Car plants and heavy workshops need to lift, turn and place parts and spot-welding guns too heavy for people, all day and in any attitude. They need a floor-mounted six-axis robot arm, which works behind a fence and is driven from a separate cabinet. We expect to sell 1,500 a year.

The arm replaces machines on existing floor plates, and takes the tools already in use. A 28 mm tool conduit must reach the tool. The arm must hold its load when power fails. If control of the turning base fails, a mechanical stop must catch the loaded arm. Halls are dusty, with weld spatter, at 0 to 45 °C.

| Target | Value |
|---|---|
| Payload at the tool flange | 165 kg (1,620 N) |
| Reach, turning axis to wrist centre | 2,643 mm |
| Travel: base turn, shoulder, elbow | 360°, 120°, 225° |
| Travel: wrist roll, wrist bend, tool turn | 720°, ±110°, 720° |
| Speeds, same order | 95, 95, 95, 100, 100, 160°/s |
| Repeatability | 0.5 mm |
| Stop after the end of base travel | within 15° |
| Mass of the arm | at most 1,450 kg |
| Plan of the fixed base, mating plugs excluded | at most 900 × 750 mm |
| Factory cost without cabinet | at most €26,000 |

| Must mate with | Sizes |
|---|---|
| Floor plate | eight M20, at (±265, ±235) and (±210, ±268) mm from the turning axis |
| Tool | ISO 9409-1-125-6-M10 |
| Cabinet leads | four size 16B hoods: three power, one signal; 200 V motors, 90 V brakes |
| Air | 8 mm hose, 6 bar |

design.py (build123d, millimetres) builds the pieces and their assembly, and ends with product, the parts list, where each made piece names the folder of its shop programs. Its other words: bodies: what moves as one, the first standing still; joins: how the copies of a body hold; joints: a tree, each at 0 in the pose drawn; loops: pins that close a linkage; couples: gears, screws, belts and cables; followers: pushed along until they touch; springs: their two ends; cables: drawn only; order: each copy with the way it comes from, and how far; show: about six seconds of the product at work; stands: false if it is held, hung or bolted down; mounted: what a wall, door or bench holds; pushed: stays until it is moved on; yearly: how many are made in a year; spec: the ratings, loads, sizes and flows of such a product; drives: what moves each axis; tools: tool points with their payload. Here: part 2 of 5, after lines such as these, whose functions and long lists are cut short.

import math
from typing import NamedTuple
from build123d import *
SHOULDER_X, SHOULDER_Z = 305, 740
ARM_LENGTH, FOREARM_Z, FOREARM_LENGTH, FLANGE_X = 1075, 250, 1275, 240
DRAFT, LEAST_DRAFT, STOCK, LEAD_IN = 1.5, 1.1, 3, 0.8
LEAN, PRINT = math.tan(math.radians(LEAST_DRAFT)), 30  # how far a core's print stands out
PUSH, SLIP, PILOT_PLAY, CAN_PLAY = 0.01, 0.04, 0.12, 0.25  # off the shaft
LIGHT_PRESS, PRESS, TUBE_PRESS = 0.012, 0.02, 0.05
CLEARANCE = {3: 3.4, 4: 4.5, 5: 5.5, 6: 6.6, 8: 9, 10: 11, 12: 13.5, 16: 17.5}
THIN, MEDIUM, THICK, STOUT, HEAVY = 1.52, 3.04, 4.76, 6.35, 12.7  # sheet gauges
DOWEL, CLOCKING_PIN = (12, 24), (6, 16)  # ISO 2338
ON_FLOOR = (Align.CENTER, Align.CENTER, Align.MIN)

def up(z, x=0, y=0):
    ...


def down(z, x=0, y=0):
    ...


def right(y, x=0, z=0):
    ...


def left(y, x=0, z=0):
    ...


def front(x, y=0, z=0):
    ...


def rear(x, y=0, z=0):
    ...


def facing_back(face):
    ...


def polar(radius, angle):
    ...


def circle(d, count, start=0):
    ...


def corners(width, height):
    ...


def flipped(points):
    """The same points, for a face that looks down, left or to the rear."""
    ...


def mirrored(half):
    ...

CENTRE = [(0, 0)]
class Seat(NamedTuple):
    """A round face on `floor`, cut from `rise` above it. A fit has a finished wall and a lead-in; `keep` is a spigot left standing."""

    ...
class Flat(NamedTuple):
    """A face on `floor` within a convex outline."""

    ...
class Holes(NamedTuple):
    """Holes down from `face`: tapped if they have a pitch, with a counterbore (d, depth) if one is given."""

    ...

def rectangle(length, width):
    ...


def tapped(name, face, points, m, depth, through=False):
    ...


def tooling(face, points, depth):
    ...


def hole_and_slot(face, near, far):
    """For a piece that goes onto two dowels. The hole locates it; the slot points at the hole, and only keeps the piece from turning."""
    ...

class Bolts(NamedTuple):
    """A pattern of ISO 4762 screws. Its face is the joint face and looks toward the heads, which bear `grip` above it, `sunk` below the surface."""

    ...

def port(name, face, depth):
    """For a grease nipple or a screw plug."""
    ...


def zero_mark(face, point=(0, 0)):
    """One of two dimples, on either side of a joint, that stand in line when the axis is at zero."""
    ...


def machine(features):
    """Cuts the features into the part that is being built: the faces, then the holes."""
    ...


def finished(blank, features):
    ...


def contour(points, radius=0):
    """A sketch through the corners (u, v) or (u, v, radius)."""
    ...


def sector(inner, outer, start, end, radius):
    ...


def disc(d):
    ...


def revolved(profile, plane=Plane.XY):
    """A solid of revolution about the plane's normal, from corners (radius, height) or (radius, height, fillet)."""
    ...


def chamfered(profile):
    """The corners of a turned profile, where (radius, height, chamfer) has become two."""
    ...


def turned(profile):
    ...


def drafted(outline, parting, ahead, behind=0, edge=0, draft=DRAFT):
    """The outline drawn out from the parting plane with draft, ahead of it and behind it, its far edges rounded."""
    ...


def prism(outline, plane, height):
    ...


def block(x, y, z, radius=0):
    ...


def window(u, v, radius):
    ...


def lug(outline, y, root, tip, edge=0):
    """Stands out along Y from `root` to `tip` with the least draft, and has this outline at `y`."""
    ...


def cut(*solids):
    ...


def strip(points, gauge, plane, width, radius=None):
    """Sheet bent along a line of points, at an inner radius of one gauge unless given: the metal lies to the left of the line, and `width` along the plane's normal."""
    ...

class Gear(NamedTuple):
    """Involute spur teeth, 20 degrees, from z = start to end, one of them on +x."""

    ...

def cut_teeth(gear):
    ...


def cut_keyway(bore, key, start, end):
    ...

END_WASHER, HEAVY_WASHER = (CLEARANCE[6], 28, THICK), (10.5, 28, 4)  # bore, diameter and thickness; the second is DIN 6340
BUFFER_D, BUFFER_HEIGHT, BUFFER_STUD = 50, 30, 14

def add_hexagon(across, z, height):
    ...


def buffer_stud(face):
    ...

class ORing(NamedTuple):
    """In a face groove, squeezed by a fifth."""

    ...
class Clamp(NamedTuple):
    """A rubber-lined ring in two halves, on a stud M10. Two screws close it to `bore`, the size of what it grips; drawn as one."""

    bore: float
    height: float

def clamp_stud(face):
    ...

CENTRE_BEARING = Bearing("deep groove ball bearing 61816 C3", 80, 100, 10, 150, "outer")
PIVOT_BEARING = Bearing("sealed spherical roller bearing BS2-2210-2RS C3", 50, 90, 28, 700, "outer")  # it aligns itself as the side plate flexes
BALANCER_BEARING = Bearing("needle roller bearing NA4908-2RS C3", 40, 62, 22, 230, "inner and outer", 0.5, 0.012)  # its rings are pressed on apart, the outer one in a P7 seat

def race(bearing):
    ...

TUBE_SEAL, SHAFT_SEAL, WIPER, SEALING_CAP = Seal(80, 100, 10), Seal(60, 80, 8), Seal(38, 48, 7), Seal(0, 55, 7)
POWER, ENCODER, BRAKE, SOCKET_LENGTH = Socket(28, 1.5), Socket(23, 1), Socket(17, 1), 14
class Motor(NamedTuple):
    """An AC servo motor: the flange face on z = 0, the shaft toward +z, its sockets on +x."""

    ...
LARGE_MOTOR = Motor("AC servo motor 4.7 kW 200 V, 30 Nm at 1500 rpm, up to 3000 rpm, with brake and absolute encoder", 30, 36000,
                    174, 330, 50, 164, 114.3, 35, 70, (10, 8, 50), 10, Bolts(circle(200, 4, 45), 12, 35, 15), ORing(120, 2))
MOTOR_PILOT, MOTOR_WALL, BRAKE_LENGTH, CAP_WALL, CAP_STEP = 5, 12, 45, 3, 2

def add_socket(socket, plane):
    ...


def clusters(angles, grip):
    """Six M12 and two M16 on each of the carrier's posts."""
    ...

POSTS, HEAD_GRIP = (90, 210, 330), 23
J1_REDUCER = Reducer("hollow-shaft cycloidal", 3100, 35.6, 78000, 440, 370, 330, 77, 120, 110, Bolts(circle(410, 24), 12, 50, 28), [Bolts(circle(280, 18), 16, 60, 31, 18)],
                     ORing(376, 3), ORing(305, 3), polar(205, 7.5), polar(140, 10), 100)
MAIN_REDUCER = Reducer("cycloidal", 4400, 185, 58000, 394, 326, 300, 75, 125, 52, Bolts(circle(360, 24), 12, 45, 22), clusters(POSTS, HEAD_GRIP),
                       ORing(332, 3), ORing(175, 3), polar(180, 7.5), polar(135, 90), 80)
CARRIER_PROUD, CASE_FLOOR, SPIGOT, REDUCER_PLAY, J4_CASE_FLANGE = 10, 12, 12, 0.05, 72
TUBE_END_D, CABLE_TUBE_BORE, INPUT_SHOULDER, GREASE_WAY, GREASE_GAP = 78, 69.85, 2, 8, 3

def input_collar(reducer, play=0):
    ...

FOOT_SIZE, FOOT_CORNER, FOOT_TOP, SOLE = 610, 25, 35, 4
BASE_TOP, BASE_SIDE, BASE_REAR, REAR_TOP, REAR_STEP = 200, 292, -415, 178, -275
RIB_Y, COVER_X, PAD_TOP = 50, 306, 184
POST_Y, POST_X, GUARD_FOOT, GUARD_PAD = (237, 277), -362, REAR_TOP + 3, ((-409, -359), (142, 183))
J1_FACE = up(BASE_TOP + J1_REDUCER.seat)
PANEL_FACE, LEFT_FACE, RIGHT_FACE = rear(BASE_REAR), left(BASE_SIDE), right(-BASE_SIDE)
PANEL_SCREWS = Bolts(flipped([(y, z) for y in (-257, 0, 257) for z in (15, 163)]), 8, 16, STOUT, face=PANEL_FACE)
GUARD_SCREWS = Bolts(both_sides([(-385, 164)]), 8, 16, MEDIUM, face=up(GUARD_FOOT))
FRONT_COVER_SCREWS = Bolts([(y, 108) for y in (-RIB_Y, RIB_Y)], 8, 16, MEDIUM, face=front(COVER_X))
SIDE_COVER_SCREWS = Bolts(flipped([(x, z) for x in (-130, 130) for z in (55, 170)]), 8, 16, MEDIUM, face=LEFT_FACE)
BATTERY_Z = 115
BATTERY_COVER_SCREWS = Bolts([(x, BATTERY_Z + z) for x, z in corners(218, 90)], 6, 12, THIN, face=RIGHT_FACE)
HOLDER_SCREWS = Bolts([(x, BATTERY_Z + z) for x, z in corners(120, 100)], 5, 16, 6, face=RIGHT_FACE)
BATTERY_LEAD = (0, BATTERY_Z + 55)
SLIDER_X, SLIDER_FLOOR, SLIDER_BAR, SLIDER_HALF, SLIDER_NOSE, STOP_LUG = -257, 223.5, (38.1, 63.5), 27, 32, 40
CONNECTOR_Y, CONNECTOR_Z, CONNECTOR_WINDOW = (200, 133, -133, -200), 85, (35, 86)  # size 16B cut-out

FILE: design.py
PANEL_OUTSIDE = PANEL_FACE.offset(STOUT)
CONNECTORS = flipped([(y, CONNECTOR_Z) for y in CONNECTOR_Y])
CONNECTOR_HOLES, CONNECTOR_FLANGE = corners(32, 103), 4
# A large motor's three phases and earth, a small motor's, and both brakes
POWER_PINS = [(6, [(u, 16 + v) for u, v in corners(13, 15)]), (4, [(u, v - 12) for u, v in corners(13, 11)]), (1.6, [(u, -27) for u in (-9, -3, 3, 9)])]
SIGNAL_PINS = [(1.6, [(4.2 * (column - 2.5), 5.2 * (row - 5.5)) for column in range(6) for row in range(12)])]
CONNECTOR_SCREWS = Bolts([(u + du, v + dv) for u, v in CONNECTORS for du, dv in CONNECTOR_HOLES], 4, 10, CONNECTOR_FLANGE, face=PANEL_OUTSIDE)
AIR_INLET, GLAND = (234, -141), (-61, -97)
GLAND_SCREWS = Bolts([(GLAND[0] + u, GLAND[1] + v) for u, v in corners(34, 66)], 5, 10, THICK, face=PANEL_OUTSIDE)
AIR_THREAD, GLAND_THREAD, AIR_TAIL, GLAND_TAIL = (16, 1), (16, 1.5), 20, 8
PANEL_TAPS = [
    CONNECTOR_SCREWS.tapped("connector screws", STOUT),
    GLAND_SCREWS.tapped("gland plate screws", STOUT),
    Holes("air inlet", PANEL_OUTSIDE, [AIR_INLET], AIR_THREAD[0], STOUT, AIR_THREAD[1], through=True),
]
GLAND_TAPS = [Holes("gland thread", PANEL_OUTSIDE.offset(THICK), [GLAND], GLAND_THREAD[0], THICK, GLAND_THREAD[1], through=True)]


def make_connector_panel():
    with BuildPart() as panel:
        with BuildSketch(PANEL_FACE):
            add(window((-268, 268), (-174, -6), 5))
            with Locations(*CONNECTORS):
                RectangleRounded(*CONNECTOR_WINDOW, 3, mode=Mode.SUBTRACT)
            with Locations(GLAND):
                Circle(14, mode=Mode.SUBTRACT)
        extrude(amount=STOUT)
        machine([PANEL_SCREWS.cleared("screw holes"), *PANEL_TAPS])
    return panel.part


def make_gland_plate():
    with BuildPart() as plate:
        with BuildSketch(PANEL_OUTSIDE), Locations(GLAND):
            RectangleRounded(55, 100, 4)
        extrude(amount=THICK)
        machine([GLAND_SCREWS.cleared("screw holes"), *GLAND_TAPS])
    return plate.part


def make_connector(pins):
    """A size 16B bulkhead housing with its insert and two locking levers; each of `pins` is (diameter, points)."""
    with BuildPart() as connector:
        add(prism(contour(rectangle(43, 113), 4), up(0), CONNECTOR_FLANGE))
        add(prism(contour(rectangle(43, 93), 5), up(0), 29))
        add(prism(contour(rectangle(CONNECTOR_WINDOW[0] - 1, CONNECTOR_WINDOW[1] - 6), 3), up(-10), 46))
        cut(prism(contour(rectangle(28, 66), 2), up(22), 20))
        with BuildSketch(up(22)):
            for d, points in pins:
                with Locations(*points):
                    Circle(d / 2)
        extrude(amount=11)
        for side in (1, -1):
            add(block((-25, 25), sorted((side * 24, side * 47.5)), (14, 27), 2))
            add(prism(disc(8), rear(27, side * 29, 20), 54))
        machine([Holes("screw holes", up(CONNECTOR_FLANGE), CONNECTOR_HOLES, CLEARANCE[4], CONNECTOR_FLANGE, through=True)])
    return connector.part


def make_fitting(thread, tail, across, body_d, height, bore):
    """A push-in fitting or a cable gland, seated on z = 0."""
    with BuildPart() as fitting:
        add(turned([(0, -tail), (thread[0] / 2, -tail, 0.6), (thread[0] / 2, 1), (body_d / 2, 1), (body_d / 2, height, 2), (0, height)]))
        add_hexagon(across, 0, 5)
        Cylinder(bore / 2, 3 * height, mode=Mode.SUBTRACT)
    return fitting.part


def hat(half_width, height, foot, gauge):
    """The line of a hat section's inside, from foot to foot."""
    inner = half_width - gauge
    return [(-half_width - foot, 0), (-inner, 0), (-inner, height - gauge), (inner, height - gauge), (inner, 0), (half_width + foot, 0)]


GUARD_X, GUARD_HALF, GUARD_TOP, GUARD_TOE = (-412, -291), 150, 250, -364


def make_top_guard():
    back, top, relief = GUARD_X[0] + MEDIUM, GUARD_TOP - MEDIUM, 2 * MEDIUM + 0.5
    with BuildPart() as guard:
        add(strip(hat(GUARD_HALF, GUARD_TOP - GUARD_FOOT, 26, MEDIUM), MEDIUM, front(GUARD_X[0] + relief, 0, GUARD_FOOT), GUARD_X[1] - GUARD_X[0] - relief))
        cut(block((GUARD_TOE, 0), (-200, 200), (REAR_TOP, GUARD_FOOT + relief)))
        add(strip([(back, REAR_TOP + 2), (back, top), (back + 20, top)], MEDIUM, right(GUARD_HALF - relief), 2 * (GUARD_HALF - relief)))
        with BuildSketch(up(GUARD_TOP)):
            with Locations((-380, 33), (-380, -78)):
                Circle(3)
            with Locations((-382, -62)):
                SlotOverall(28, 11)
        extrude(amount=-MEDIUM, mode=Mode.SUBTRACT)
        machine([GUARD_SCREWS.cleared("screw holes")])
    return guard.part


FRONT_COVER_HALF, FRONT_COVER_Z, FRONT_COVER_RISE = 170, (8, 172), 14


def make_front_cover():
    side, top, relief = FRONT_COVER_HALF - MEDIUM, FRONT_COVER_Z[1] - MEDIUM, 2 * MEDIUM + 0.5
    with BuildPart() as cover:
        add(strip([(228, side), (COVER_X, side), (COVER_X, -side), (228, -side)], MEDIUM, up(FOOT_TOP + 4), FRONT_COVER_Z[1] - FOOT_TOP - 4 - relief))
        add(strip([(277, top + FRONT_COVER_RISE), (COVER_X, top), (COVER_X, FRONT_COVER_Z[0])], MEDIUM, right(FRONT_COVER_HALF - relief), 2 * (FRONT_COVER_HALF - relief)))
        cut(prism(window((-14, 14), (-20, 68), 6), front(COVER_X - 1), 10))
        machine([FRONT_COVER_SCREWS.cleared("screw holes")])
    return cover.part


def make_side_cover():
    with BuildPart() as cover:
        add(prism(window((-145, 145), (-185, -42), 6), LEFT_FACE, MEDIUM))
        machine([SIDE_COVER_SCREWS.cleared("screw holes")])
    return cover.part


BATTERY_COVER = (190, 62, 140)
CELL_D, CELL_LENGTH, CELL_PITCH = 34.2, 61.5, 37  # IEC R20
HOLDER_DEPTH = 60
HOOD_FACE, HOOD_HALF, HOOD_LENGTH, HOOD_DROP, HOOD_TAB = rear(-BATTERY_COVER[0] / 2, -BASE_SIDE - 34, 130), 24, 35, 46, 20
HOOD_SCREWS = Bolts([(side * 11, -12) for side in (1, -1)], 3, 6, THIN, face=HOOD_FACE)
HOOD_TAPS = [HOOD_SCREWS.tapped("hood screws", THIN)]
CELLS = [up(BATTERY_Z - CELL_LENGTH / 2, (k - 1.5) * CELL_PITCH, -BASE_SIDE - HOLDER_DEPTH + CELL_D / 2) for k in range(4)]


def make_battery_cover():
    width, depth, height = BATTERY_COVER
    y, top, relief = -BASE_SIDE - depth + THIN, BATTERY_Z + height / 2, 2 * THIN + 0.5
    with BuildPart() as cover:
        add(strip(hat(width / 2, depth, 24, THIN), THIN, down(top - relief, 0, -BASE_SIDE), height - relief))
        add(strip([(y, top - 20), (y, top - THIN), (-BASE_SIDE - 1, top - THIN)], THIN, front(relief - width / 2), width - 2 * relief))
        machine([BATTERY_COVER_SCREWS.cleared("screw holes"), *HOOD_TAPS])
    return cover.part


def make_battery_hood():
    (x, y, z), side, relief = HOOD_FACE.origin, HOOD_HALF - THIN, 2 * THIN + 0.5
    with BuildPart() as hood:
        add(strip([(-side, -HOOD_DROP), (-side, 0), (side, 0), (side, -HOOD_DROP)], THIN, front(x - HOOD_LENGTH, y, z), HOOD_LENGTH - relief))
        add(strip([(x - 20, z), (x, z), (x, z + HOOD_TAB)], THIN, right(y + HOOD_HALF - relief), 2 * (HOOD_HALF - relief)))
        machine([HOOD_SCREWS.cleared("screw holes")])
    return hood.part


def make_battery_holder():
    with BuildPart() as holder:
        add(prism(window((-78, 78), (BATTERY_Z - 58, BATTERY_Z + 58), 5), RIGHT_FACE, HOLDER_SCREWS.grip))
        add(prism(window((-78, 78), (BATTERY_Z - 38, BATTERY_Z + 38), 3), RIGHT_FACE, HOLDER_DEPTH))
        with BuildSketch(*CELLS), Locations((0, -CELL_D / 2)):
            SlotOverall(2 * CELL_D + 0.2, CELL_D + 0.2, 90)
        extrude(amount=CELL_LENGTH, mode=Mode.SUBTRACT)
        machine([HOLDER_SCREWS.cleared("screw holes"), Holes("lead hole", RIGHT_FACE.offset(HOLDER_SCREWS.grip), [BATTERY_LEAD], 12, HOLDER_SCREWS.grip, through=True)])
    return holder.part


def make_cell():
    return turned([(0, 0), (CELL_D / 2, 0, 1), (CELL_D / 2, CELL_LENGTH - 1.5, 1), (4.5, CELL_LENGTH - 1.5), (4.5, CELL_LENGTH), (0, CELL_LENGTH)])


# ================================================================ J1: table and gears
RING_R, RING_Z, DECK_R, DECK_Z, DECK_TOP, TABLE_PILOT = 345, (268, 288), 312, 322, 365, 316
RING_HOLES = circle(660, 30, 6)
TABLE_TOP, TABLE_RECESS, TABLE_HUB, TABLE_BORE = DECK_Z + 4, 290, 271, 140
TABLE_RING = ORing(446, 3)
TABLE_SCREWS = J1_REDUCER.carrier_screws[0].on(J1_FACE)
DECK_SCREWS = Bolts([polar(245, side + offset * way) for side in (90, 270) for offset in (35, 46, 57) for way in (1, -1)], 16, 70, DECK_TOP - DECK_Z - 2, 2, up(DECK_Z))
DECK_DOWEL = polar(245, 0)
TABLE_WELL, WELL_R = TABLE_TOP - 5, 118  # inside the spigot the casting stays low, clear of the centre wheel
DOG_SCREWS = Bolts(RING_HOLES[:2], 12, 30, HEAVY, face=up(RING_Z[1]))
CENTRE_TEETH, J1_TEETH = Gear(2.5, 116, 328, 352), Gear(2.5, 24, 47, 73)
J1_MOTOR_ANGLE, J1_MOTOR_Z = -80, 400
J1_MOTOR_AT = polar(CENTRE_TEETH.radius + J1_TEETH.radius, J1_MOTOR_ANGLE)
J1_MOUNT = Plane((*J1_MOTOR_AT, J1_MOTOR_Z), (-1, 0, 0), (0, 0, -1))
SCREW_POCKET = 12  # under the J1 pinion's end screw


def table_casting():
    top, rim, spigot, hub = DECK_Z + STOCK, RING_Z[1] + STOCK, TABLE_PILOT / 2 + STOCK, J1_FACE.origin.Z - STOCK
    with BuildPart() as table:
        add(turned([(TABLE_BORE / 2 + 1, hub), (160, hub), (160.5, TABLE_HUB), (180, TABLE_HUB, 2), (184, TABLE_RECESS, 5), (292, TABLE_RECESS, 5), (296, RING_Z[0], 2), (RING_R - 1, RING_Z[0], 2),
                    (RING_R, TABLE_RECESS), (RING_R - 0.1, rim), (DECK_R + 1, rim), (DECK_R, top), (spigot, top), (spigot - 0.3, TABLE_TOP + STOCK), (WELL_R + 2, TABLE_TOP + STOCK), (WELL_R, TABLE_WELL),
                    (TABLE_BORE / 2 + 2, TABLE_WELL), (TABLE_BORE / 2, TABLE_RECESS)]))
        add(drafted(window((235, 310), (-STOP_LUG / 2, STOP_LUG / 2), 3), down(TABLE_RECESS), TABLE_RECESS - RING_Z[0]))
    return table.part


TABLE_CUTS = [
    *J1_REDUCER.carrier_cuts(J1_FACE, J1_FACE.origin.Z - TABLE_HUB),
    tooling(down(TABLE_RECESS), circle(550, 4, 15), DECK_Z + STOCK - TABLE_RECESS),
    tooling(up(TABLE_WELL), circle(200, 4, 0), TABLE_WELL - J1_FACE.origin.Z + STOCK),
    Seat("spigot top", up(TABLE_TOP), TABLE_PILOT + 10, keep=2 * WELL_R - 4),
    Seat("deck face", up(DECK_Z), 2 * DECK_R + 10, TABLE_TOP - DECK_Z, fit=True, keep=TABLE_PILOT - 0.18),
    Seat("ring face", up(RING_Z[1]), 2 * RING_R + 10, keep=2 * DECK_R + 4),
    Seat("pinion relief", up(DECK_Z, *J1_MOTOR_AT), 2 * J1_TEETH.tip + 7, TABLE_TOP - DECK_Z),
    Seat("screw pocket", up(DECK_Z - SCREW_POCKET, *J1_MOTOR_AT), HEAVY_WASHER[1] + 4, SCREW_POCKET),
    TABLE_RING.groove(up(DECK_Z)),
    TABLE_SCREWS.cleared("carrier screws"),
    DECK_SCREWS.tapped("deck screws", DECK_Z - TABLE_RECESS),
    Holes("dowel hole", up(DECK_Z), [DECK_DOWEL], DOWEL[0], DOWEL[1] / 2, reamed=True),
    tapped("dog holes", up(RING_Z[1]), RING_HOLES, 12, RING_Z[1] - RING_Z[0], through=True),
    zero_mark(rear(-RING_R + 0.4, 0, sum(RING_Z) / 2)),
]


def make_table():
    return finished(table_casting(), TABLE_CUTS)


def make_dog():
    """A cam for the zone switch that a user may fit."""
    with BuildPart() as dog:
        add(prism(Rot(0, 0, 12) * contour(mirrored([(314.5, 55), (346, 55), (390, 20)]), 5), DOG_SCREWS.face, HEAVY))
        machine([DOG_SCREWS.cleared("screw holes")])
    return dog.part


GROMMET_DEPTH, GROMMET_LIP, GROMMET_WALL, GROMMET_GRIP = 6, 1.5, 2, 0.8
TUBE_Z = (J1_FACE.origin.Z - J1_REDUCER.length - GROMMET_DEPTH - 2, 386)
TUBE_END, TUBE_SHOULDERS = (TUBE_END_D + TUBE_PRESS) / 2, (J1_FACE.origin.Z - J1_REDUCER.length + CASE_FLOOR, TUBE_Z[1] - GROMMET_DEPTH - 2)
CABLE_TUBE = [(CABLE_TUBE_BORE / 2, TUBE_Z[0], 1), (TUBE_END, TUBE_Z[0], 1), (TUBE_END, TUBE_SHOULDERS[0]), (CENTRE_BEARING.journal, TUBE_SHOULDERS[0]),
              (CENTRE_BEARING.journal, TUBE_SHOULDERS[1] - 1.5), (TUBE_END, TUBE_SHOULDERS[1]), (TUBE_END, TUBE_Z[1], 1), (CABLE_TUBE_BORE / 2, TUBE_Z[1], 1)]
SLEEVE_TOP, SLEEVE_D, SLEEVE_BORE, SLEEVE_FLANGE = 330, 136, 88, 12
CENTRE_WEB = 346
CENTRE_SCREWS = Bolts(circle(120, 6), 6, 25, CENTRE_WEB - SLEEVE_TOP, face=up(SLEEVE_TOP))
CENTRE_SEAT = CENTRE_WEB - CENTRE_BEARING.width
CENTRE_WHEEL = [(47, SLEEVE_TOP), (SLEEVE_D / 2, SLEEVE_TOP), (SLEEVE_D / 2, CENTRE_TEETH.start, 0.5), (CENTRE_TEETH.tip, CENTRE_TEETH.start, 1), (CENTRE_TEETH.tip, CENTRE_TEETH.end, 1),
                (130, CENTRE_TEETH.end), (124, CENTRE_WEB), (CENTRE_BEARING.seat, CENTRE_WEB, LEAD_IN), (CENTRE_BEARING.seat, CENTRE_SEAT), (47, CENTRE_SEAT)]


def make_cable_tube():
    return turned(CABLE_TUBE)


def make_grommet():
    """Grips an end of the cable tube, which lies below z = 0."""
    inner, outer = CABLE_TUBE_BORE / 2 + 0.2, TUBE_END - GROMMET_GRIP
    return revolved([(inner - GROMMET_LIP, -GROMMET_DEPTH), (inner, -GROMMET_DEPTH), (inner, 0), (outer, 0), (outer, -GROMMET_DEPTH), (outer + GROMMET_WALL, -GROMMET_DEPTH),
                     (outer + GROMMET_WALL, 2.5, 3), (inner - GROMMET_LIP, 2.5, 3)])


def make_j1_input():
    start, top, rim, flange = CASE_FLOOR - J1_REDUCER.length, SLEEVE_TOP - J1_FACE.origin.Z, J1_REDUCER.input_d / 2, (SLEEVE_D - SLIP) / 2
    with BuildPart() as sleeve:
        add([turned([(0, start), (rim, start), (rim, top - SLEEVE_FLANGE), (flange, top - SLEEVE_FLANGE), (flange, top, 0.5), (0, top)]), input_collar(J1_REDUCER)])
        cut(prism(disc(SLEEVE_BORE), up(start), top - start))
        machine([J1_INPUT_HOLES])
    return sleeve.part


J1_INPUT_HOLES = CENTRE_SCREWS.on(up(SLEEVE_TOP - J1_FACE.origin.Z)).tapped("wheel screws", SLEEVE_FLANGE)


def make_centre_wheel():
    with BuildPart() as wheel:
        add(turned(CENTRE_WHEEL))
        machine([CENTRE_SCREWS.cleared("screw holes")])
        cut_teeth(CENTRE_TEETH)
    return wheel.part


class Pinion(NamedTuple):
    """In the motor's frame. It slides onto the keyed shaft by hand, and an end screw clamps a step in its bore against the shaft's end. Where the teeth overhang, the screw's washer lies in a recess."""

    teeth: Gear
    motor: Motor

    @property
    def washer_seat(self):
        return self.motor.shaft + PINION_STEP

    @property
    def end(self):
        return max(self.teeth.end, self.washer_seat)

    @property
    def profile(self):
        shaft, start, teeth = self.motor.shaft_d / 2, MOTOR_PILOT + 3, self.teeth
        bore, hub, step = shaft + PINION_PLAY / 2, shaft + PINION_WALL, min(shaft - PINION_STEP, END_WASHER[1] / 2 - 2)
        nose = [(hub, teeth.end), (hub, self.end, 1)] if self.end > teeth.end else []
        recess = [(WASHER_RECESS / 2, self.end, LEAD_IN), (WASHER_RECESS / 2, self.washer_seat)] if self.end > self.washer_seat else []
        return [(bore, start, LEAD_IN), (hub, start, 1), (hub, teeth.start), (teeth.tip, teeth.start, 1), (teeth.tip, teeth.end, 1), *nose, *recess,
                (step, self.washer_seat, 0.3), (step, self.motor.shaft), (bore, self.motor.shaft)]

    def end_screw(self, washer, length):
        return Bolts(CENTRE, self.motor.end_thread, length, PINION_STEP + washer[2], face=up(self.motor.shaft))


PINION_WALL, PINION_STEP, PINION_PLAY, WASHER_RECESS = 8, 3, 0.02, END_WASHER[1] + 1
J1_PINION = Pinion(J1_TEETH, LARGE_MOTOR)


def make_pinion(pinion):
    with BuildPart() as gear:
        add(turned(pinion.profile))
        cut_keyway(pinion.motor.shaft_d, pinion.motor.key, 0, pinion.end)
        cut_teeth(pinion.teeth)
    return gear.part


# ================================================================ Turret
SHOULDER, TRUNNION = (SHOULDER_X, SHOULDER_Z), (-450, SHOULDER_Z)
BALANCER_Y, BALANCER_HALF, TRUNNION_GAP, PLATE_THICKNESS = 100, 158, 4, 28
PLATE_Y = BALANCER_Y + BALANCER_HALF + TRUNNION_GAP
CHEEK_Y = BALANCER_Y - BALANCER_HALF - TRUNNION_GAP
TURRET_PARTING, WEB_Y, BEAM_Y, RECESS_Y, BOSS_R = -64, -68, -82, -22, 215
CHEEK = [(-290, 345), (205, 345), (205, 450, 100), (400, 600), (250, 940), (90, 862, 150), (-262, 862, 200), (-583, 769, 63), (-290, 517, 50)]

CABLE_WINDOW = ((-135, -65), (404, 578))
REAR_WALL, REAR_OPENING = ((-289, -247), (340, 505)), [(9, 400), (200, 400), (204, 600), (5, 600)]
CHEEK_PAD, PAD_PROUD = ((-269, -220), (708, 805)), 3
DOME_TOP, CHAMBER_TOP, DECK_EDGE = 382, 358, -285
PAD_EDGE = -98  # the motor's pad is stepped down here, to keep the cutter off the cheek
SEAL_FLOOR = down(CHAMBER_TOP + TUBE_SEAL.width + 1)
UPSTAND_Y, UPSTAND_TOP, PLATE_SCREW_Z = 228, 440, 422
J2_FACE = left(125, *SHOULDER)
J2_MOUNT = Plane((SHOULDER_X, J2_FACE.origin.Y - 160, SHOULDER_Z), (0, 0, -1), (0, 1, 0))
J2_CASE_SCREWS = MAIN_REDUCER.case_bolts(J2_FACE)
J1_MOTOR_SCREWS, J2_MOTOR_SCREWS = LARGE_MOTOR.bolts(J1_MOUNT), LARGE_MOTOR.bolts(J2_MOUNT)
PLATE_SCREWS = Bolts([(x, PLATE_SCREW_Z) for x in (-238, -208, -118, -82, -47, 47, 97, 125)], 12, 50, PLATE_Y - UPSTAND_Y, face=right(PLATE_Y))
# A straight driver reaches them through the right cheek: two by the cable window, the others by holes that the junction box and the J1 motor hide afterwards.
DRIVER_HOLES = [(x, z) for x, z in PLATE_SCREWS.points if not CABLE_WINDOW[0][0] < x < CABLE_WINDOW[0][1]]
PLATE_DOWELS = [(-163, PLATE_SCREW_Z), (155, PLATE_SCREW_Z)]
TRUNNION_PILOT, TRUNNION_CAP, TRUNNION_FLANGE = 60, 122, 12
TRUNNION_SCREWS = Bolts(circle(96, 10), 8, 30, TRUNNION_FLANGE)
RIGHT_TRUNNION, LEFT_TRUNNION = right(CHEEK_Y - PLATE_THICKNESS, *TRUNNION), left(PLATE_Y + PLATE_THICKNESS, *TRUNNION)
RIGHT_TRUNNION_SCREWS, LEFT_TRUNNION_SCREWS = TRUNNION_SCREWS.on(RIGHT_TRUNNION), TRUNNION_SCREWS.on(LEFT_TRUNNION)
CLAMP_PLATE_SCREWS = Bolts([(x, z) for x in (-148, -52) for z in (508, 543, 578)], 6, 16, THICK, face=right(WEB_Y))
CLIP_SCREWS = Bolts([(-88, 506), (-88, 536), (-88, 566), (-118, 506), (-118, 566)], 6, 16, 0, face=right(WEB_Y - THICK))  # for clips that hold a user's cables
JUNCTION_BOX = right(CHEEK_Y - PLATE_THICKNESS - 2, -225, 472)
JUNCTION_SCREWS = Bolts([(0, 57), (0, -57)], 6, 16, 4, face=JUNCTION_BOX)
JUNCTION_INLET = front(44, -25, 30)  # on the box
HARNESS_CLAMP, TURRET_CLAMP_FACE = Clamp(33, 47), up(DOME_TOP, -65, 92)
BRANCH_CLAMP, BRANCH_FACES = Clamp(20, 56), {1: up(DOME_TOP, -70, -15).rotated((0, 0, 192)), 2: up(DOME_TOP, 110, 14)}  # for the cables of each motor on the turret
DECK_SEAM, EAR_BEVEL = 350, [(-508, 626), (-420, 676), (-332, 601), (-357, 496)]  # the deck's upper and lower cores meet at the seam
CABLE_GUARD_Y = 170
CABLE_GUARD_SCREWS = Bolts([(234, 140), (262, 140)], 8, 16, MEDIUM, face=up(DECK_TOP))
J2_RANGE, OVERTRAVEL = (-59, 75), 2
REAR_STOP, FRONT_STOP = (Pos(SHOULDER_X, 0, SHOULDER_Z) * Rot(0, angle, 0) for angle in (J2_RANGE[0] - OVERTRAVEL, J2_RANGE[1] + OVERTRAVEL))
FRONT_LUG_X, J2_STOP_Y = 60, 43
J2_BUFFERS = [Plane(stop * Pos(x - BUFFER_HEIGHT, J2_STOP_Y, z) * Rot(0, 0, LEAST_DRAFT) * front(0).location) for stop, x, z in ((REAR_STOP, 0, 277), (FRONT_STOP, FRONT_LUG_X, -237))]
J1_INLET, J1_VENT, J2_INLET = up(DOME_TOP, 85, 105), up(DOME_TOP, -125, 45), right(RECESS_Y, SHOULDER_X + 148, SHOULDER_Z)


def deck_rooms():
    """Under the deck: the centre wheel's chamber with the cable tube's hole, and a groove that lightens the rim."""
    return [turned([(0, 300), (TABLE_PILOT / 2 - STOCK + 0.5, 300), (TABLE_PILOT / 2 - STOCK - 1, CHAMBER_TOP, 3), (45.5, CHAMBER_TOP), (44.5, DOME_TOP + 12), (0, DOME_TOP + 12)]),
            drafted(sector(167, 215, -38, 238, 15), up(300), 52)]


def pinion_room():
    return revolved(chamfered([(0, 270), (39.5, 270), (43, 338), (72, 338, 6), (72, 385, 6), (43, 385), (41, 445), (0, 445)]), up(0, *J1_MOTOR_AT).rotated((0, 0, J1_MOTOR_ANGLE + 180)))


def motor_recess():
    """Round the J2 motor's pad, with the hole for its shaft and a print at either end."""
    pad, inner, outer = J2_MOUNT.origin.Y - STOCK, J2_FACE.origin.Y - MAIN_REDUCER.length - 3 + PRINT, BEAM_Y - PRINT
    with BuildPart() as recess:
        add(revolved([(0, inner), (52, inner), (53.5, pad), (122, pad), (127, RECESS_Y), (171, RECESS_Y), (176, RECESS_Y - 5), (177.5, TURRET_PARTING), (176, outer), (0, outer)], left(0, *SHOULDER)))
        cut(drafted(disc(60), right(RECESS_Y + 1, SHOULDER_X, SHOULDER_Z).shift_origin((SHOULDER_X - 35, RECESS_Y + 1, SHOULDER_Z + 125)), RECESS_Y + 1 - pad, edge=4, draft=10))
    return recess.part


def turret_casting():
    parting, outside = right(TURRET_PARTING), CHEEK_Y - PLATE_THICKNESS - 2
    seat = J2_FACE.origin.Y - MAIN_REDUCER.seat + STOCK
    with BuildPart() as turret:
        add(drafted(contour(CHEEK), parting, TURRET_PARTING - outside, 18, edge=7))
        cut(drafted(contour([(-345, 1000), (-345, 715), (-195, 600), (-175, 300), (600, 300), (600, 1000)], 30), right(outside - 1), 0, BEAM_Y - outside + 1, draft=60))
        cut(drafted(contour([(-255, 715), (-255, 640), (-185, 590), (-175, 300), (600, 300), (600, 715)], 30), right(BEAM_Y - 12), 0, WEB_Y - BEAM_Y + 12, draft=35))
        cut(drafted(contour(EAR_BEVEL), right(outside - 1), 0, 16, draft=62))
        cut(prism(contour([(-700, CHEEK_Y + STOCK), (-294, CHEEK_Y + STOCK, 10), (-284, 100), (-700, 100)]), up(300), 700))
        add(drafted(window((-288, -250), (345, 520), 10), parting, 0, 50, edge=8))
        add(drafted(window(*CHEEK_PAD, 6), right(WEB_Y), WEB_Y - BEAM_Y + PAD_PROUD))
        add(drafted(contour([(165, 345), (203, 345), (203, 450), (290, 560), (165, 600)], 10), parting, 0, 50, edge=8))
        add(revolved(chamfered([(0, TURRET_PARTING - seat), (BOSS_R - 3, TURRET_PARTING - seat), (BOSS_R, 0), (BOSS_R - 0.5, TURRET_PARTING - BEAM_Y + 1, 3), (0, TURRET_PARTING - BEAM_Y + 1)]), right(TURRET_PARTING, *SHOULDER)))
        for frame, x, z, reach in ((REAR_STOP, -BUFFER_HEIGHT, (203, 310), 75), (FRONT_STOP, FRONT_LUG_X - BUFFER_HEIGHT, (-268, -204), 77)):
            add(lug(window((x - 43, x), z, 8), J2_STOP_Y, TURRET_PARTING, reach).moved(frame))
        with BuildPart():
            add(revolved([(0, DECK_Z - STOCK), (DECK_R - 0.6, DECK_Z - STOCK), (DECK_R, DECK_SEAM), (DECK_R - 0.3, DECK_TOP - 3), (DECK_R - 3, DECK_TOP), (215, DECK_TOP, 30), (170, DOME_TOP, 30), (0, DOME_TOP)]))
            cut(block((-400, 400), (-400, DECK_EDGE), (300, 400)))
            for z, way in ((DECK_TOP, 1), (DECK_Z - STOCK, -1)):  # draft, where the deck stands out of its cores
                cut(prism(contour([(PLATE_Y + STOCK, z), (DECK_R + 10, z - way * 60 * LEAN), (DECK_R + 10, z + way * 5)]), front(-200), 400))
            add(prism(window((-185, 225), (DECK_EDGE, -190), 4), up(338), DECK_TOP - 339))
            add(drafted(contour(rectangle(186, 176), 18), up(DECK_TOP - 5, *J1_MOTOR_AT), J1_MOTOR_Z + STOCK - DECK_TOP + 5))
            cut(block((-100, 150), (PAD_EDGE - 0.5, -60), (J1_MOTOR_Z - 1, 420)))
            with BuildPart():
                add(drafted(window(REAR_WALL[0], (TURRET_PARTING, PLATE_Y - 10), 12), up(DECK_SEAM), REAR_WALL[1][1] - DECK_SEAM, DECK_SEAM - REAR_WALL[1][0], 6, LEAST_DRAFT))
                cut(prism(contour(REAR_OPENING, 40), front(-300), 60))
            add(prism(contour([(-279, 340), (180, 340), (178, UPSTAND_TOP), (-277, UPSTAND_TOP)], 10), right(PLATE_Y + STOCK), PLATE_Y + STOCK - UPSTAND_Y))
        room, floor = MAIN_REDUCER.body_d / 2 - STOCK, J2_FACE.origin.Y - MAIN_REDUCER.length - 3
        cut(revolved([(0, seat + 1), (room, seat + 1), (room - 1.5, floor + 2), (room - 3.5, floor), (0, floor)], left(0, *SHOULDER)))
        cut(*deck_rooms(), pinion_room(), motor_recess(), drafted(window(*CABLE_WINDOW, 20), parting, 26, 34, draft=-2))
    return turret.part


TURRET_CUTS = [
    Seat("deck face", down(DECK_Z), 2 * DECK_R + 10),
    Seat("table pilot", down(TABLE_TOP + 1), TABLE_PILOT, TABLE_TOP + 1 - DECK_Z, fit=True),
    Holes("dowel hole", down(DECK_Z), [DECK_DOWEL], DOWEL[0], DOWEL[1] / 2 + 1, reamed=True),
    tooling(up(DECK_TOP - 1), [(213, -248)], 26),
    Flat("J1 motor face", up(J1_MOTOR_Z, J1_MOTOR_AT[0], PAD_EDGE - 90), rectangle(220, 180)),
    LARGE_MOTOR.seat("J1 motor", J1_MOUNT, 7),
    Seat("seal seat", SEAL_FLOOR, TUBE_SEAL.d, TUBE_SEAL.width + 1, fit=True),
    J1_MOTOR_SCREWS.tapped("J1 motor screws"),
    DECK_SCREWS.cleared("deck screws"),
    CABLE_GUARD_SCREWS.tapped("cable guard screws"),
    *MAIN_REDUCER.housing_cuts(J2_FACE, 8),
    Flat("side plate face", left(PLATE_Y, -50, 410), rectangle(490, 89)),
    Holes("side plate screws", left(PLATE_Y), flipped(PLATE_SCREWS.points), CLEARANCE[12], PLATE_SCREWS.grip, through=True),
    Holes("driver holes", right(CHEEK_Y - PLATE_THICKNESS - 2), DRIVER_HOLES, 20, 48, through=True),
    Holes("dowel holes", left(PLATE_Y), flipped(PLATE_DOWELS), DOWEL[0], DOWEL[1] / 2, reamed=True),
    Seat("trunnion inside", left(CHEEK_Y, *TRUNNION), 150),
    Seat("J2 motor face", facing_back(J2_MOUNT), 256),
    LARGE_MOTOR.seat("J2 motor", J2_MOUNT, 7),
    J2_MOTOR_SCREWS.tapped("J2 motor screws"),
    Seat("trunnion face", RIGHT_TRUNNION, TRUNNION_CAP + 6),
    Seat("trunnion bore", RIGHT_TRUNNION.offset(-PLATE_THICKNESS - 1), TRUNNION_PILOT, PLATE_THICKNESS + 1, fit=True),
    RIGHT_TRUNNION_SCREWS.tapped("trunnion screws", PLATE_THICKNESS),
    tapped("stop holes", right(BEAM_Y - 1, *SHOULDER), circle(394, 24, 7.5), 12, 20),
    CLAMP_PLATE_SCREWS.tapped("clamp plate screws"),
    JUNCTION_SCREWS.tapped("junction box screws"),
    *[clamp_stud(face) for face in (TURRET_CLAMP_FACE, *BRANCH_FACES.values())],
    tapped("pad holes", right(BEAM_Y - PAD_PROUD), [(-244, 784), (-244, 732)], 10, 18),
    tapped("beam holes", right(BEAM_Y), [(-170, 812), (-170, 760)], 10, 18),
    tapped("cheek hole", right(CHEEK_Y - PLATE_THICKNESS - 2), [(-280, 545)], 10, 18),
    tapped("dog holes", right(DECK_EDGE), [(x + step, 351) for x in (-145, 185) for step in (-24, 0, 24)], 8, 16),
    *[buffer_stud(face) for face in J2_BUFFERS],
    *[port("grease port", face, 25) for face in (J1_INLET, J1_VENT, J2_INLET)],
]


def make_turret():
    return finished(turret_casting(), TURRET_CUTS)


MAIN_TAIL = J2_FACE.origin.Y - J2_MOUNT.origin.Y
INPUT_SCREW = Bolts(CENTRE, LARGE_MOTOR.end_thread, 90, 70, 16, up(LARGE_MOTOR.shaft))


def make_main_input():
    """Keyed to the motor's shaft, and drawn against its end by a screw."""
    bore, rim, start, floor = (LARGE_MOTOR.shaft_d + SLIP / 2) / 2, MAIN_REDUCER.input_d / 2, 10 - MAIN_TAIL, LARGE_MOTOR.shaft - MAIN_TAIL
    with BuildPart() as gear:
        add(turned([(bore, start, LEAD_IN), (rim, start, 1), (rim, -4, 1), (0, -4), (0, floor), (bore, floor)]))
        cut_keyway(2 * bore, LARGE_MOTOR.key, start, floor)
        machine([INPUT_SCREW.on(INPUT_SCREW.face.offset(-MAIN_TAIL)).cleared("screw hole")])
    return gear.part


CLIP_HOLES = CLIP_SCREWS.tapped("clip screws", THICK)


def make_clamp_plate():
    with BuildPart() as plate:
        add(prism(window((-158, -42), (497, 590), 5), right(WEB_Y), THICK))
        machine([CLAMP_PLATE_SCREWS.cleared("screw holes"), CLIP_HOLES])
    return plate.part


def make_junction_box():
    with BuildPart() as box:
        add(prism(contour(rectangle(60, 130), 5), up(0), JUNCTION_SCREWS.grip))
        add(block((-32, 32), (-47, 47), (1, 60), 3))
        add(turned([(0, -14), (8, -14), (8, 0, 2), (0, 0)]).moved(JUNCTION_INLET.location))
        cut(prism(contour(rectangle(70, 100)), up(55), 0.6) - prism(contour(rectangle(62, 92), 2), up(55), 0.6))  # the lid's seam
        with Locations(up(60)), Locations(*corners(46, 76)):
            Cylinder(3.5, 4, align=ON_FLOOR)
        for v in (-22, 22):
            add_socket(POWER, rear(-32, v, 32))
        machine([JUNCTION_SCREWS.on(Plane.XY).cleared("screw holes")])
    return box.part


def make_cable_guard():
    foot, inside = (222, 276), CABLE_GUARD_Y - MEDIUM
    with BuildPart() as guard:
        add(strip([(126, DECK_TOP), (CABLE_GUARD_Y, DECK_TOP), (CABLE_GUARD_Y, DECK_TOP + 30)], MEDIUM, front(foot[0]), foot[1] - foot[0]))
        add(prism(contour([(208, DECK_TOP + 14), (409, DECK_TOP + 14), (409, 528), (290, 528), (208, 440)], 8), right(CABLE_GUARD_Y), CABLE_GUARD_Y - inside))
        machine([CABLE_GUARD_SCREWS.cleared("screw holes"), Holes("tie holes", right(inside), [(355, 505), (317, 515)], 7, MEDIUM, through=True)])
    return guard.part


# ---------------------------------------------------------------- Side plate and pins
SIDE_PLATE = [(-280, DECK_TOP + 1, 6), (183, DECK_TOP + 1, 6), (187, 485, 60), (282, 577, 100), (430, 767, 82), (258, 857, 80), (-262, 855, 200), (-583, 769, 63), (-282, 517, 50)]
PLATE_POCKET = [(-250, 445), (40, 445), (10, 690), (-10, 825), (-250, 825), (-360, 790), (-360, 650), (-250, 545)]
PLATE_PARTING, PLATE_OUTSIDE = PLATE_Y + 12, PLATE_Y + PLATE_THICKNESS - 2
PLATE_FACE = left(PLATE_Y + PLATE_THICKNESS + STOCK)  # of its pads and bosses
PLATE_PADS, PLATE_BOSSES = [(-40, 772), (-303, 772)], [(90, 688), (107, 645), (72, 535), (72, 425)]
PIVOT_FACE, PIVOT_PILOT, PIVOT_CAP = left(PLATE_Y + PLATE_THICKNESS, *SHOULDER), 80, 160
PIVOT_SCREWS = Bolts(circle(124, 10), 10, 25, 7, 10, PIVOT_FACE)
ARM_PARTING, CRANK = 246, (-245, 0)
J2_MARK, J3_MARK = (-105, 130), 45  # from the shoulder; in degrees round the elbow


def side_plate_casting():
    parting, proud = right(PLATE_PARTING), PLATE_FACE.origin.Y - PLATE_PARTING
    with BuildPart() as plate:
        add(drafted(contour(SIDE_PLATE), parting, 0, PLATE_OUTSIDE - PLATE_PARTING, edge=6))
        add(drafted(contour(SIDE_PLATE), parting, PLATE_PARTING - PLATE_Y + STOCK))
        cut(drafted(contour(PLATE_POCKET, 30), right(PLATE_Y - STOCK), 0, PLATE_PARTING - PLATE_Y + STOCK, edge=5, draft=5))
        for at, d in ((SHOULDER, PIVOT_CAP), (TRUNNION, TRUNNION_CAP), *[(boss, 32) for boss in PLATE_BOSSES]):
            add(drafted(disc(d), right(PLATE_PARTING, *at), 0, proud))
        for at in PLATE_PADS:
            add(drafted(contour(rectangle(70, 110), 10), right(PLATE_PARTING, *at), 0, proud))
        for outline, at in ((contour(rectangle(112, 160), 54), (166, 712)), (disc(72), (SHOULDER_X + CRANK[0], SHOULDER_Z)), (disc(PIVOT_PILOT - 8), SHOULDER), (disc(TRUNNION_PILOT - 8), TRUNNION)):
            cut(drafted(outline, right(PLATE_Y - 4, *at), 0, 16), drafted(outline, right(PLATE_PARTING + 20, *at), 20, draft=1.2))
    return plate.part


SIDE_PLATE_CUTS = [
    Flat("inner face", right(PLATE_Y, -70, 611), rectangle(980, 510)),
    PLATE_SCREWS.tapped("foot screws"),
    *hole_and_slot(right(PLATE_Y), *reversed(PLATE_DOWELS)),
    *[Seat("cap face", face, cap + 10) for face, cap in ((PIVOT_FACE, PIVOT_CAP), (LEFT_TRUNNION, TRUNNION_CAP))],
    *[Seat("pin bore", face.offset(-PLATE_THICKNESS - 0.5), d, PLATE_THICKNESS + 0.5, fit=True) for face, d in ((PIVOT_FACE, PIVOT_PILOT), (LEFT_TRUNNION, TRUNNION_PILOT))],
    PIVOT_SCREWS.tapped("pivot screws", PLATE_THICKNESS),
    LEFT_TRUNNION_SCREWS.tapped("trunnion screws", PLATE_THICKNESS),
    tapped("boss holes", PLATE_FACE, flipped(PLATE_BOSSES), 10, PLATE_THICKNESS + STOCK, through=True),
    tapped("pad holes", PLATE_FACE, flipped([(x, z + step) for x, z in PLATE_PADS for step in (-28, 28)]), 10, PLATE_THICKNESS + STOCK, through=True),
    tapped("accessory hole", left(PLATE_OUTSIDE), flipped([(110, 466)]), 8, 14),
    zero_mark(left(PLATE_OUTSIDE, SHOULDER_X + J2_MARK[0], 842)),
]


def make_side_plate():
    return finished(side_plate_casting(), SIDE_PLATE_CUTS)


def flanged_pin(cap_d, flange, pilot_d, pilot, bearing, neck=0, beyond=0):
    """The flange seats on z = 0; the pilot, the neck and the bearing's journal follow toward -z."""
    shoulder, fit = -pilot - neck, pilot_d / 2
    tip = shoulder - bearing.width - 2 * bearing.overhang - beyond
    steps = [(race(bearing), shoulder), (race(bearing), -pilot), (fit, -pilot, LEAD_IN)] if neck else [(fit, shoulder, 0.5)]
    return [(0, tip), (bearing.journal, tip, LEAD_IN), (bearing.journal, shoulder), *steps, (fit, 0), (cap_d / 2, 0, 0.5), (cap_d / 2, flange, 2), (0, flange)]


# The reducer locates the arm. So the pivot pin floats in its bearing endwise, and finds its centre in a loose pilot before its screws are tightened.
PIVOT_FLOAT, PIVOT_PLAY = 1, 0.6
PIVOT_PIN = flanged_pin(PIVOT_CAP, PIVOT_SCREWS.grip + PIVOT_SCREWS.sunk, PIVOT_PILOT - PIVOT_PLAY, PLATE_THICKNESS, PIVOT_BEARING, PLATE_Y - ARM_PARTING - PIVOT_FLOAT, PIVOT_FLOAT)
# The pilot's end stops the bearing's inner ring, and keeps its outer ring in its seat.
TRUNNION_PIN = flanged_pin(TRUNNION_CAP, TRUNNION_FLANGE, TRUNNION_PILOT - SLIP, PLATE_THICKNESS + TRUNNION_GAP - BALANCER_BEARING.overhang, BALANCER_BEARING)
PULLER_THREAD = Holes("puller thread", up(TRUNNION_FLANGE), CENTRE, 10, 16, 1)  # closed by a plug


def pin_groove(profile, clip):
    """Just beyond the bearing's inner ring."""
    return Seat("circlip groove", down(profile[2][1] - BALANCER_BEARING.width - 2 * BALANCER_BEARING.overhang), clip.d + 2, clip.slot, keep=clip.groove_d)


def pin_holes(screws, *more):
    return [screws.on(Plane.XY).cleared("screw holes"), *more]


def make_pin(profile, screws, *more):
    return finished(turned(profile), pin_holes(screws, *more))


# ================================================================ Lower arm
ARM_FRONT, ARM_REAR, HUB_R, HEAD_R, HEAD_Y, HUB_Y, LUG_Y = 205, -62, 165, 197, 280, 119, 122
HEAD_CENTRE = (0, ARM_LENGTH)
TRUNK = [(80, -112, 128, 10), (150, -106, 128, 10), (200, -84, 128, 12), (228, -73, 87, 14), (290, -62, 106, 18), (372, -62, 135, 22), (555, -62, 170, 24), (640, -63, 189, 24),
         (690, -71, 200, 24), (790, -90, 216, 20), (840, -103, 223, 16), (870, -119, 230, 12), (895, -134, 240, 4)]  # z, the rear edge's x, the right face's y, its edge radius
SPINE = [(ARM_FRONT, 140), (ARM_FRONT, 1112, 150), (190, 1160, 8), (150, 1180), (-150, 1180), (-190, 1160, 8), (-219, 1030, 190), (-100, 842, 300), (ARM_REAR, 640, 600), (ARM_REAR, 450, 50), (74, 140)]
SPINE_PROFILE = [(240, 148, 0), (278, 215, 40), (278, 300, 5), (310, 420, 40), (310, 640, 40), (HEAD_Y, 840, 5)]  # y, z, radius
ARM_ROOM = [(178, 125, -40, 80, 234), (175, 150, -42, 90, 234), (143, 235, -46, 188, 233), (150, 372, -46, 188, 233),
            (185, 555, -46, 188, 233), (215, 690, -48, 188, 233), (226, 770, -60, 188, 233)]  # y, z, x from, x to, y to
ROOM_TOP = [(296, 635), (266, 835), (238, 835), (225, 745)]  # y, z
ARM_OPENING = ((22, 122), (345, 715))
ROOM_PARTING, POCKET_PARTING = 229, 220  # the room's core is widest here, in the arm and in the hub
CABLE_PORT, PORT_Y = (218, 250), (172, 236)  # the harness enters the hub between these angles
STOP_BLOCK = [(150, (-2, 90), (237, 338)), (5, (0.7, 78), (240, 318))]  # y, x and z of its root and its tip
STOP_POCKET, FRONT_BLOCK, FRONT_BLOCK_Y = ((18, 62), (20, 58)), ((150, 228), (240, 318)), (60, 122, 150)
FRONT_LUG, FRONT_LUG_ROOT = [(FRONT_LUG_X, -195), (FRONT_LUG_X, -264), (140, -218), (185, -160), (160, -130), (115, -172)], 140
HUB_POSTS, POCKET_R = (90, 210), (64, 152)
HUB_FACE, J3_FACE = left(J2_FACE.origin.Y), left(240, *HEAD_CENTRE)
J3_RANGE, J3_OVERTRAVEL = (-83, 170), 1
STOP_R, STOP_RING, STOP_Y, STOP_ANGLES = 232, (205, 262), 186, (-64, -88)  # J3's buffers face these radii of the head
J3_BUFFERS = [Plane(Pos(0, 0, ARM_LENGTH) * Rot(0, -angle, 0) * face.location * Rot(side * LEAST_DRAFT, 0, 0))
              for angle, side, face in zip(STOP_ANGLES, (1, -1), (up(-BUFFER_HEIGHT, STOP_R, STOP_Y), down(BUFFER_HEIGHT, STOP_R, STOP_Y)))]
HUB_GRIP, HUB_FRONT_GRIP = 38, 108
HUB_SCREWS = [clusters(HUB_POSTS, HUB_GRIP)[0].on(HUB_FACE), clusters(POSTS, HUB_GRIP)[1].on(HUB_FACE)]
HUB_FRONT_SCREWS = clusters(POSTS[2:], HUB_FRONT_GRIP)[0].on(HUB_FACE)
HEAD_SCREWS = [screws.on(J3_FACE) for screws in clusters([post + 180 for post in POSTS], HEAD_GRIP)]
HUB_TOOLING = [(168, 60), (-176, 0)]
ARM_BOSSES = [(180, 200, 278), (180, 455, 310), (180, 628, 310), (180, 897, HEAD_Y), (-38, 455, 310), (-38, 628, 310), (-72, 863, HEAD_Y), (-62, 202, ARM_PARTING)]  # x, z, the face's y
HUB_FLOOR, HEAD_FLOOR = HUB_FACE.origin.Y + HUB_GRIP + STOCK, J3_FACE.origin.Y + HEAD_GRIP + 2  # of the screws' pockets
ARM_HOLLOWS = [((112, 178), (146, 230), (28, 260)), ((-190, -115), (HUB_FLOOR, 230), (-56, 56)), ((16, 62), (70, 165), (256, 302)), ((163, 185), (80, 165), (256, 302)),
               ((-15, 45), (150, 236), (-138, -80))]
J2_OUTLET, J3_OUTLET = left(HUB_FLOOR, *polar(MAIN_REDUCER.way_r, POSTS[1])), left(HEAD_FLOOR, 0, ARM_LENGTH - MAIN_REDUCER.way_r)
HUB_CLAMP_FACE = Plane((-104, HUB_FLOOR, -4), (0, 0, 1), (0, 1, 0))
ROD_PIN_FACE, ROD_PIN_D = left(200, *CRANK), 50
ROD_PIN_SCREWS = Bolts(circle(66, 4, 45), 8, 25, 10, face=ROD_PIN_FACE)
COVER_X_RANGE, COVER_Z, COVER_NOTCH = (-15, 160), (260, 738), ((25, 122), (535, 800))


def on_spine(z, x=0):
    """The plane of the arm's left face at that height; its y runs down the arm."""
    (y0, z0, _), (y1, z1, _) = next(pair for pair in zip(SPINE_PROFILE, SPINE_PROFILE[1:]) if pair[0][1] <= z <= pair[1][1])
    return Plane((x, y0 + (y1 - y0) * (z - z0) / (z1 - z0), z), (1, 0, 0), (0, z1 - z0, y0 - y1))


ARM_COVER_SCREWS = [Bolts([(x, 0) for x in xs], 6, 12, THIN, face=on_spine(z)) for z, xs in ((282, [142]), (455, [2, 142]), (622, [2, 142]), (712, [2, 142]))]
SADDLE_HALF, SADDLE_HEIGHT, SADDLE_FOOT, SADDLE_WIDTH = 36, 46, 26, 36
SADDLE_SCREWS = Bolts([(side * (SADDLE_HALF + 15), 0) for side in (1, -1)], 6, 16, MEDIUM)
ARM_SADDLE = on_spine(760, 72)
ARM_SADDLE_SCREWS = SADDLE_SCREWS.on(ARM_SADDLE)


def trunk():
    """The arm to the right of its parting."""
    sections = []
    for z, back, side, edge in TRUNK:
        lean = (ARM_PARTING - side) * math.tan(math.radians(DRAFT))
        sections.append(up(z) * contour([(back, ARM_PARTING), (back + lean, side, edge), (ARM_FRONT - lean, side, edge), (ARM_FRONT, ARM_PARTING)]))
    with BuildPart() as half:
        loft(sections, ruled=True)
        split(bisect_by=Plane((0, ARM_PARTING, TRUNK[0][0]), z_dir=(0, LEAN, 1)))
    return half.part


def spine():
    """The arm to the left of its parting, with the head."""
    with BuildSketch() as outline:
        add(contour(SPINE))
        with Locations(HEAD_CENTRE):
            Circle(HEAD_R)
        fillet(outline.vertices().filter_by(lambda v: v.Y > ARM_LENGTH and abs(math.dist((v.X, v.Y), HEAD_CENTRE) - HEAD_R) < 0.01), 6)
    with BuildPart() as half:
        add(drafted(outline.sketch, right(ARM_PARTING), 0, 70))
        add(prism(contour([*SPINE_PROFILE, (HEAD_Y, 1300), (240, 1300)]), front(-300), 600), mode=Mode.INTERSECT)
        edges = [edge for face in half.faces() if face.normal_at().Y > 0.3 for edge in face.edges()]
        fillet([edge for edge in edges if edges.count(edge) == 1 and edge.center().Y > ARM_PARTING + 0.1], 4)
    return half.part


def arm_room():
    """The hollow of the arm, the screws' pockets in the hub and the cable port, with a print on each opening."""
    parting, ledge, top, sections = right(POCKET_PARTING), HUB_FACE.origin.Y + HUB_FRONT_GRIP + STOCK, ARM_PARTING + PRINT, []
    for y0, z, x0, x1, y1 in ARM_ROOM:
        lean = (y1 - y0) * LEAN
        sections.append(up(z) * contour([(x0, y1), (x0 + lean, y0), (x1 - lean, y0), (x1, y1)], 3))
    with BuildPart() as room:
        loft(sections, ruled=True)
        for x, start in (((10, 188), [(225, 330), (262, 330), (296, 425)]), ((-43, 18), [(225, 442), (296, 444)])):
            add(prism(contour([*start, *ROOM_TOP], 5), front(-60), 260) & drafted(window(x, (300, 900), 0), right(ROOM_PARTING), 10, 80, draft=LEAST_DRAFT))
        add(drafted(window(*ARM_OPENING, 20), right(ROOM_PARTING), 0, SPINE_PROFILE[3][0] + PRINT - ROOM_PARTING, draft=LEAST_DRAFT))
        for x, y, z in ARM_HOLLOWS:
            add(drafted(window(x, z, 10), right(y[1] - 10), y[1] - 10 - y[0], 10, 6, LEAST_DRAFT))
        for post in HUB_POSTS:
            add(drafted(sector(*POCKET_R, post - 42, post + 42, 16), parting, POCKET_PARTING - HUB_FLOOR, top - POCKET_PARTING))
        add(drafted(sector(POCKET_R[0], 121, POSTS[2] - 42, POSTS[2] + 42, 16), right(ledge), ledge - HUB_FLOOR, top - ledge))
        add(drafted(sector(84, POCKET_R[1], POSTS[2] - 38, POSTS[2] + 38, 16), right(ledge), 0, top - ledge))
        add(drafted(sector(POCKET_R[0] + 4, POCKET_R[1] - 10, 110, 190, 10), parting, 42, 14))
        add(drafted(sector(POCKET_R[1] - 30, HUB_R + PRINT, *CABLE_PORT, 8), parting, POCKET_PARTING - PORT_Y[0], PORT_Y[1] - POCKET_PARTING))
    return room.part


def rod_pin_room():
    """With a print at either end."""
    bore, floor = ROD_PIN_D / 2 - 4, ROD_PIN_FACE.origin.Y + STOCK
    return revolved([(0, LUG_Y - PRINT), (bore - 1, LUG_Y - PRINT), (bore, LUG_Y), (bore, floor), (44, floor), (45, ARM_PARTING), (44, ARM_PARTING + PRINT), (0, ARM_PARTING + PRINT)], left(0, *CRANK))


def arm_casting():
    parting = right(ARM_PARTING)
    with BuildSketch() as hub:
        SlotCenterPoint((19, 43), (38, 86), 2 * HUB_R)
    with BuildPart() as arm:
        add([trunk(), spine()])
        add(drafted(hub.sketch, parting, ARM_PARTING - HUB_Y, edge=5))
        add(drafted(disc(320), right(ARM_PARTING, *HEAD_CENTRE), ARM_PARTING - J3_FACE.origin.Y + 6))
        add(drafted(contour(mirrored([(-100, 95), (CRANK[0] - 54, 50, 53)])), parting, ARM_PARTING - LUG_Y, edge=4))
        with BuildPart() as stop:
            loft([right(y) * window(x, z, 8) for y, x, z in STOP_BLOCK])
            fillet(stop.faces().sort_by(Axis.Y)[0].edges(), 6)
        tip, widest, root = FRONT_BLOCK_Y
        add(drafted(window(*FRONT_BLOCK, 8), right(widest), widest - tip, root - widest, 6, LEAST_DRAFT) - prism(contour([(200, 50), (240, 50), (240, widest)]), up(230), 100))
        add(lug(contour(FRONT_LUG, 5), J2_STOP_Y, FRONT_LUG_ROOT, 56))
        add(lug(contour([(FRONT_LUG_X, -212), *FRONT_LUG[1:3], (158, -195), (140, -172)], 5), J2_STOP_Y, FRONT_LUG_ROOT, 12))
        add(drafted(contour([(FRONT_LUG_X + 1, -140), (FRONT_LUG_X + 1, -235), (135, -205), (175, -158), (125, -85)], 8), right(FRONT_LUG_ROOT), FRONT_LUG_ROOT - HUB_Y - 1, 18))
        faces = [face.from_local_coords((radius - STOP_R, 0)) for face, radii in zip(J3_BUFFERS, ((STOP_RING[0] - 2, STOP_RING[1]), (STOP_RING[1], STOP_RING[0] - 2))) for radius in radii]
        add(lug(contour([(corner.X, corner.Z) for corner in faces], 4), STOP_Y, 236, STOP_Y - 28))
        for x, z, y in ARM_BOSSES:
            add(drafted(disc(30), right(ARM_PARTING, x, z), 0, y - ARM_PARTING + 4))
        with BuildPart(mode=Mode.SUBTRACT):
            add([arm_room(), rod_pin_room()])
            add(drafted(window(*STOP_POCKET, 9), up(330), 0, 38, 6, 3))
            add(drafted(contour([(82, -182), (82, -212), (128, -193), (156, -160), (138, -136)], 6), right(FRONT_LUG_ROOT + 19), 19, draft=4))
            add(revolved([(0, HUB_Y - 1), (43, HUB_Y - 1), (41, 205, 8), (0, 205)], left(0)))
            add(revolved([(0, -13, 0), (44, -13, 8), (55, -4), (158, -4, 3), (160, 1), (0, 1)], left(HEAD_Y, *HEAD_CENTRE)))
            for post in POSTS:
                add(drafted(sector(72, 156, post + 138, post + 222, 20), right(HEAD_Y, *HEAD_CENTRE), HEAD_Y - HEAD_FLOOR, draft=6))
    return arm.part


def spot_faces(screws, depth):
    return [bolts._replace(sunk=depth).cleared("carrier screws") for bolts in screws]

ARM_CUTS = [
    *MAIN_REDUCER.carrier_cuts(HUB_FACE, HUB_FACE.origin.Y - HUB_Y),
    *MAIN_REDUCER.carrier_cuts(J3_FACE.rotated((0, 180, 0)), 6),
    Seat("pivot bearing seat", left(ARM_PARTING - PIVOT_BEARING.width), 2 * PIVOT_BEARING.seat, PIVOT_BEARING.width, fit=True),
    Seat("pivot pin relief", left(ARM_PARTING - PIVOT_BEARING.width - 2), PIVOT_BEARING.d - 12, 2),
    Seat("rod pin face", ROD_PIN_FACE, 86),
    Seat("rod pin bore", left(LUG_Y - 1, *CRANK), ROD_PIN_D, ROD_PIN_FACE.origin.Y - LUG_Y + 1, fit=True),
    ROD_PIN_SCREWS.tapped("rod pin screws"),
    *spot_faces([*HUB_SCREWS, HUB_FRONT_SCREWS], STOCK),
    *spot_faces(HEAD_SCREWS, 2),
    Holes("stop holes", left(HEAD_Y, *HEAD_CENTRE), [point for point in circle(360, 24, 7.5) if point[1] < 160], 13.5, HEAD_Y - ARM_PARTING, through=True),
    tooling(left(ARM_PARTING), flipped(HUB_TOOLING), 26),
    tooling(right(HUB_Y), HUB_TOOLING, HUB_FLOOR - HUB_Y),
    *[tapped("accessory hole", left(y + 4, x, z), CENTRE, 10, 12) for x, z, y in ARM_BOSSES],
    ARM_COVER_SCREWS[0].tapped("cover screws"),
    *[screws.tapped("cover screws", 15) for screws in ARM_COVER_SCREWS[1:]],
    ARM_SADDLE_SCREWS.tapped("saddle screws", 15),
    clamp_stud(HUB_CLAMP_FACE),
    *[buffer_stud(face) for face in J3_BUFFERS],
    port("grease port", J2_OUTLET, HUB_FLOOR - HUB_FACE.origin.Y),
    port("grease port", J3_OUTLET, HEAD_FLOOR - J3_FACE.origin.Y),
    zero_mark(left(ARM_PARTING, *J2_MARK)),
    zero_mark(left(HEAD_Y, *HEAD_CENTRE), polar(HEAD_R - 8, -J3_MARK)),
]


def make_lower_arm():
    return finished(arm_casting(), ARM_CUTS)
